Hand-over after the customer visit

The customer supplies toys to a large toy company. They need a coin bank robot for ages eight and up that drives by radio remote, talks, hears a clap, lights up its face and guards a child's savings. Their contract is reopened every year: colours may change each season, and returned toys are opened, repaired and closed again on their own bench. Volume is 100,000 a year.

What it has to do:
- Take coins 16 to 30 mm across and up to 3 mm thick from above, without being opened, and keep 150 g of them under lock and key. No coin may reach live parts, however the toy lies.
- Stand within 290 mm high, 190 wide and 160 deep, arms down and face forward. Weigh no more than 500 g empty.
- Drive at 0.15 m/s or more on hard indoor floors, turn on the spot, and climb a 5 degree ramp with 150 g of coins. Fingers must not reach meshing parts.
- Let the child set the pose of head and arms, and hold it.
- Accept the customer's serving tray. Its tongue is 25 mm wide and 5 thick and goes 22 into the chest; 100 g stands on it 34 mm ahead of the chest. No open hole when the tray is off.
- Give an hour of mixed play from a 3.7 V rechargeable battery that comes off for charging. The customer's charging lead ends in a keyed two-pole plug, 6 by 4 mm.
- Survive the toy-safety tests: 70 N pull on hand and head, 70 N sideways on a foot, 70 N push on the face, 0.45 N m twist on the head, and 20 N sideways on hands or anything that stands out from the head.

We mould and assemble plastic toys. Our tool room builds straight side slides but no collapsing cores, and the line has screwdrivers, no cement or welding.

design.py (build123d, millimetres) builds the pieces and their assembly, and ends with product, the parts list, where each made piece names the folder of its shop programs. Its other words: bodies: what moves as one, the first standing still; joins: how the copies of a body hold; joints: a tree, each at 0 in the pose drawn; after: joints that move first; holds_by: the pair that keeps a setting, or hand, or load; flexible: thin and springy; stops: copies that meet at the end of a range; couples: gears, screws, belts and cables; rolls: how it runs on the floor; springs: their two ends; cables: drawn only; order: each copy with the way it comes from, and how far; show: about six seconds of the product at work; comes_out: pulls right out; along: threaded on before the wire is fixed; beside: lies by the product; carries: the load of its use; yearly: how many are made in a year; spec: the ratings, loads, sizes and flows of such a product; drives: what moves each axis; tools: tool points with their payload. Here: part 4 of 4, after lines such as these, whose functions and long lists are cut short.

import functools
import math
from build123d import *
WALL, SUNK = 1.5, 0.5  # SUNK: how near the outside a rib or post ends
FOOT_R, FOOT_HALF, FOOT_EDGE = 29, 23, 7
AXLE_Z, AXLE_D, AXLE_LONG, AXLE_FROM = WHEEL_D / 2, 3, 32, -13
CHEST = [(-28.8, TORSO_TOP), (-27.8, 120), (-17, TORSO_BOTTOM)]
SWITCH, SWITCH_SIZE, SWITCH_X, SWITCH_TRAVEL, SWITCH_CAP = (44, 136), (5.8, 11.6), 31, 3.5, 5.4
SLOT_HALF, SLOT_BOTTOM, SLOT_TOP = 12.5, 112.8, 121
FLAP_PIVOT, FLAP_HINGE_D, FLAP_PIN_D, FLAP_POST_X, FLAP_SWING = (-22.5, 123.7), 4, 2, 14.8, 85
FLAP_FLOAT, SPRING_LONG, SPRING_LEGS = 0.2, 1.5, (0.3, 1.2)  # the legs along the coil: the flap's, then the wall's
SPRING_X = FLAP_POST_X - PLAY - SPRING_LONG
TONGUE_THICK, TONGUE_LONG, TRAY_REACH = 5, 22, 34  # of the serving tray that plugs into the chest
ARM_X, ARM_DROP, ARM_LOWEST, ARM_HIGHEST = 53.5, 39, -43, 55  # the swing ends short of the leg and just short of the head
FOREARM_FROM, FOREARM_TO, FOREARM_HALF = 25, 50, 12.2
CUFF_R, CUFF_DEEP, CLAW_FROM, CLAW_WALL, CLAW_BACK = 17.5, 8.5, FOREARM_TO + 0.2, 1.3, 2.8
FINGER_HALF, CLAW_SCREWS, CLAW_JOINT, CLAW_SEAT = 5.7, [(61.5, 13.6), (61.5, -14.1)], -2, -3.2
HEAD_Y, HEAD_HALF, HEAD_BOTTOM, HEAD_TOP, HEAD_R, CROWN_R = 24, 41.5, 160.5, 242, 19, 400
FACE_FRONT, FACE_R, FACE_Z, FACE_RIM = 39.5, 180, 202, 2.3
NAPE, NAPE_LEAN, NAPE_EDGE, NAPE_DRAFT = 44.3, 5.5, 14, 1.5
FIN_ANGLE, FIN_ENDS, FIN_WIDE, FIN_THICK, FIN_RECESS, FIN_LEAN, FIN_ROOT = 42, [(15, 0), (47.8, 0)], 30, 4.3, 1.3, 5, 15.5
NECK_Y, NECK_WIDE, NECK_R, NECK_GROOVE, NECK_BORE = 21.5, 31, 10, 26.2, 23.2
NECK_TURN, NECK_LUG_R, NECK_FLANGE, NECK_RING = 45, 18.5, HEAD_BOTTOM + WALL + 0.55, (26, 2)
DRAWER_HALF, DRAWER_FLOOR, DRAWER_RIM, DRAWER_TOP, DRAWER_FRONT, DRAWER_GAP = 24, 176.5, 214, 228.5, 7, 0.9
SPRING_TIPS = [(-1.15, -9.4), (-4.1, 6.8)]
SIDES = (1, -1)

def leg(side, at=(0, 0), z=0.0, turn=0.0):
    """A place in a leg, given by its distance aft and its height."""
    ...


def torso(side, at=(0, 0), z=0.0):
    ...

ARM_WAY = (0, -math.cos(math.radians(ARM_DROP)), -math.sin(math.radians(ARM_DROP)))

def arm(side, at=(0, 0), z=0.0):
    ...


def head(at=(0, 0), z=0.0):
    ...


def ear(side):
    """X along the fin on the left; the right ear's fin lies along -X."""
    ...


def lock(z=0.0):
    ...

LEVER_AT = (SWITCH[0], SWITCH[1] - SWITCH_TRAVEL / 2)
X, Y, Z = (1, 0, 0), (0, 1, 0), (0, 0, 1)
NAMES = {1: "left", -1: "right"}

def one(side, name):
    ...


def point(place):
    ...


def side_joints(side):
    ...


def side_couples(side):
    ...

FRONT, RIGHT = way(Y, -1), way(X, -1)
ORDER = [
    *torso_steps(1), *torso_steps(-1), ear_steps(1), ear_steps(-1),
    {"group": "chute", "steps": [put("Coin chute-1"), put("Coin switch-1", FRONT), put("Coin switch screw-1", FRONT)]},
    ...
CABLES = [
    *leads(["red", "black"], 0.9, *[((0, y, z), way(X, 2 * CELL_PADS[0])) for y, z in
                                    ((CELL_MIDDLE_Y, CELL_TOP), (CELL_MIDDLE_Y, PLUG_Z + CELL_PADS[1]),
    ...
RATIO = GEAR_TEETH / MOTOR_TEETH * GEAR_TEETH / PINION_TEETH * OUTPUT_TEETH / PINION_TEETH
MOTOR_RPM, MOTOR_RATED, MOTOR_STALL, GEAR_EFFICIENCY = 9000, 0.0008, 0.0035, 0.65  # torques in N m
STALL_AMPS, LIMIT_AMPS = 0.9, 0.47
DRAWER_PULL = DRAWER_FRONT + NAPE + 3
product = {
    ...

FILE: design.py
    "joins": [*[[one(s, a), one(s, b), "press"] for s in SIDES for a, b in (("Motor pinion", "Motor shaft"), ("Tyre", "Drive wheel"))],
              ["Microphone-1", "Torso left-1", "press"],
              ["Battery shell-1", "Torso left-1", "snap"], ["Battery shell-1", "Torso right-1", "snap"],
              # Tape and foil are self-adhesive
              ["Foam tape-1", "Battery lid-1", "glue"], ["Cell-1", "Foam tape-1", "glue"], ["Touch foil-1", "Head front-1", "glue"],
              ["Battery socket-1", "Protection board-1", "solder"], ["Battery plug-1", "Plug board-1", "solder"]],
    "joints": [*side_joints(1), *side_joints(-1),
               {"name": "neck", "type": "hinge", "on": "frame", "moves": "head", "at": [0, NECK_Y, HEAD_BOTTOM + WALL / 2], "axis": Z,
                "range": [-NECK_TURN, NECK_TURN], "holds_by": ["Neck ring-1", "Head front-1"]},
               {"name": "drawer", "type": "slide", "on": "head", "moves": "drawer", "at": [0, HEAD_Y + NAPE / 2, DRAWER_FLOOR], "axis": Y,
                "range": [0, DRAWER_PULL], "after": {"lock": 90}, "comes_out": True},
               {"name": "lock", "type": "hinge", "on": "drawer", "moves": "lock", "at": point(lock()), "axis": Y, "range": [0, 90],
                "holds_by": ["Lock ring-1", "Drawer-1"]},
               {"name": "flap", "type": "hinge", "on": "frame", "moves": "flap", "at": [0, *FLAP_PIVOT], "axis": X, "range": [0, FLAP_SWING],
                "holds_by": "hand"},
               {"name": "power", "type": "slide", "on": "frame", "moves": "slider", "at": point(torso(1, LEVER_AT, SWITCH_X)), "axis": Z,
                "range": [0, SWITCH_TRAVEL], "holds_by": ["Switch lever-1", "Power switch-1"]}],
    "stops": [*[{"joint": f"{NAMES[s]} shoulder", "at": end + ARM_DROP, "between": [one(s, "Shoulder retainer"), f"Torso {NAMES[s]}-1"]}
                for s in SIDES for end in (ARM_LOWEST, ARM_HIGHEST)],
              *[{"joint": "neck", "at": end, "between": ["Neck-1", "Head front-1"]} for end in (-NECK_TURN, NECK_TURN)],
              *[{"joint": "lock", "at": end, "between": ["Lock cam-1", "Drawer-1"]} for end in (0, 90)],
              *[{"joint": "power", "at": end, "between": ["Switch lever-1", "Power switch-1"]} for end in (0, SWITCH_TRAVEL)],
              {"joint": "drawer", "at": 0, "between": ["Drawer-1", "Coin chute-1"]},
              {"joint": "flap", "at": 0, "between": ["Chest flap-1", "Torso left-1"]}],
    "couples": [*side_couples(1), *side_couples(-1)],
    "springs": [{"copy": "Flap spring-1", "from": ["frame", point(torso(1, FLAP_PIVOT, SPRING_X + SPRING_LEGS[1]) * Pos(*SPRING_TIPS[1]))],
                 "to": ["flap", point(torso(1, FLAP_PIVOT, SPRING_X + SPRING_LEGS[0]) * Pos(*SPRING_TIPS[0]))]}],
    # The speed is that without load; on the floor the robot makes 0.25 m/s. The peak is what the driver's current limit leaves
    "drives": [{"joint": f"{NAMES[s]} wheel", "by": [one(s, "Motor"), one(s, "Motor shaft")],
                "rated": round(MOTOR_RATED * RATIO * GEAR_EFFICIENCY, 3),
                "peak": round(MOTOR_STALL * LIMIT_AMPS / STALL_AMPS * RATIO * GEAR_EFFICIENCY, 3),
                "speed": round(6 * MOTOR_RPM / RATIO), "brake": False} for s in SIDES],
    "rolls": {"along": FRONT, "wheels": [*[[f"{NAMES[s]} wheel", one(s, "Tyre")] for s in SIDES],
                                         *[[f"{NAMES[s]} front wheel", one(s, "Front wheel")] for s in SIDES]]},
    # The payload stands on the serving tray, whose tongue the chest slot and the tray guide hold
    "tools": [{"on": "Torso left-1", "at": [0, CHEST[1][0] - TRAY_REACH, SLOT_BOTTOM + TONGUE_THICK], "payload_kg": 0.1}],
    "carries": [{"on": ["Drawer-1"], "newtons": 1.5}],  # 150 g of coins
    "beside": ["Key-1"],
    "cables": CABLES,
    "order": ORDER,
    "show": [{"light": True, "move": {"power": SWITCH_TRAVEL}, "seconds": 0.4},
             {"move": {"roll": 150, "left shoulder": 90, "right shoulder": 45}, "seconds": 1.6},
             {"move": {"left wrist": 180, "right wrist": -180, "left shoulder": 45, "right shoulder": 90, "lock": 90}, "seconds": 1.2},
             {"move": {"drawer": 40, "flap": FLAP_SWING, "left shoulder": 20, "right shoulder": 20}, "seconds": 0.8},
             {"move": {"drawer": 0, "flap": 0, "left wrist": 0, "right wrist": 0, "neck": NECK_TURN}, "seconds": 0.8},
             {"move": {"roll": 0, "lock": 0, "left shoulder": 0, "right shoulder": 0, "neck": 0}, "seconds": 1.6}],
    # The loads are a toy's pull and twist tests, and a child's hand on claw, ear, foot and face.
    "spec": {"size": [170, 140, 255], "grams": 500, "volts": 3.7, "watts": 1.3, "run_hours": 1,
             "loads": [{"on": "Claw outer left-1", "newtons": 70, "way": list(ARM_WAY), "at": point(arm(1, (FOREARM_TO + CUFF_DEEP, 0), 2))},
                       {"on": "Head rear-1", "newtons": 70, "way": list(Z), "at": [0, HEAD_Y + 10, HEAD_BOTTOM]},
                       {"on": "Claw outer left-1", "newtons": 20, "way": list(X), "at": point(arm(1, CLAW_SCREWS[0], FINGER_HALF))},
                       {"on": "Ear left-1", "newtons": 20, "way": list(X), "at": point(ear(1) * Pos(*FIN_ENDS[1]))},
                       {"on": "Leg outer-1", "newtons": 70, "way": list(RIGHT), "at": point(leg(1, (0, AXLE_Z), FOOT_HALF))},
                       {"on": "Face panel-1", "newtons": 70, "way": list(Y), "at": point(head((0, FACE_Z), FACE_FRONT))},
                       {"joint": "neck", "newton_metres": 0.45}]},
}
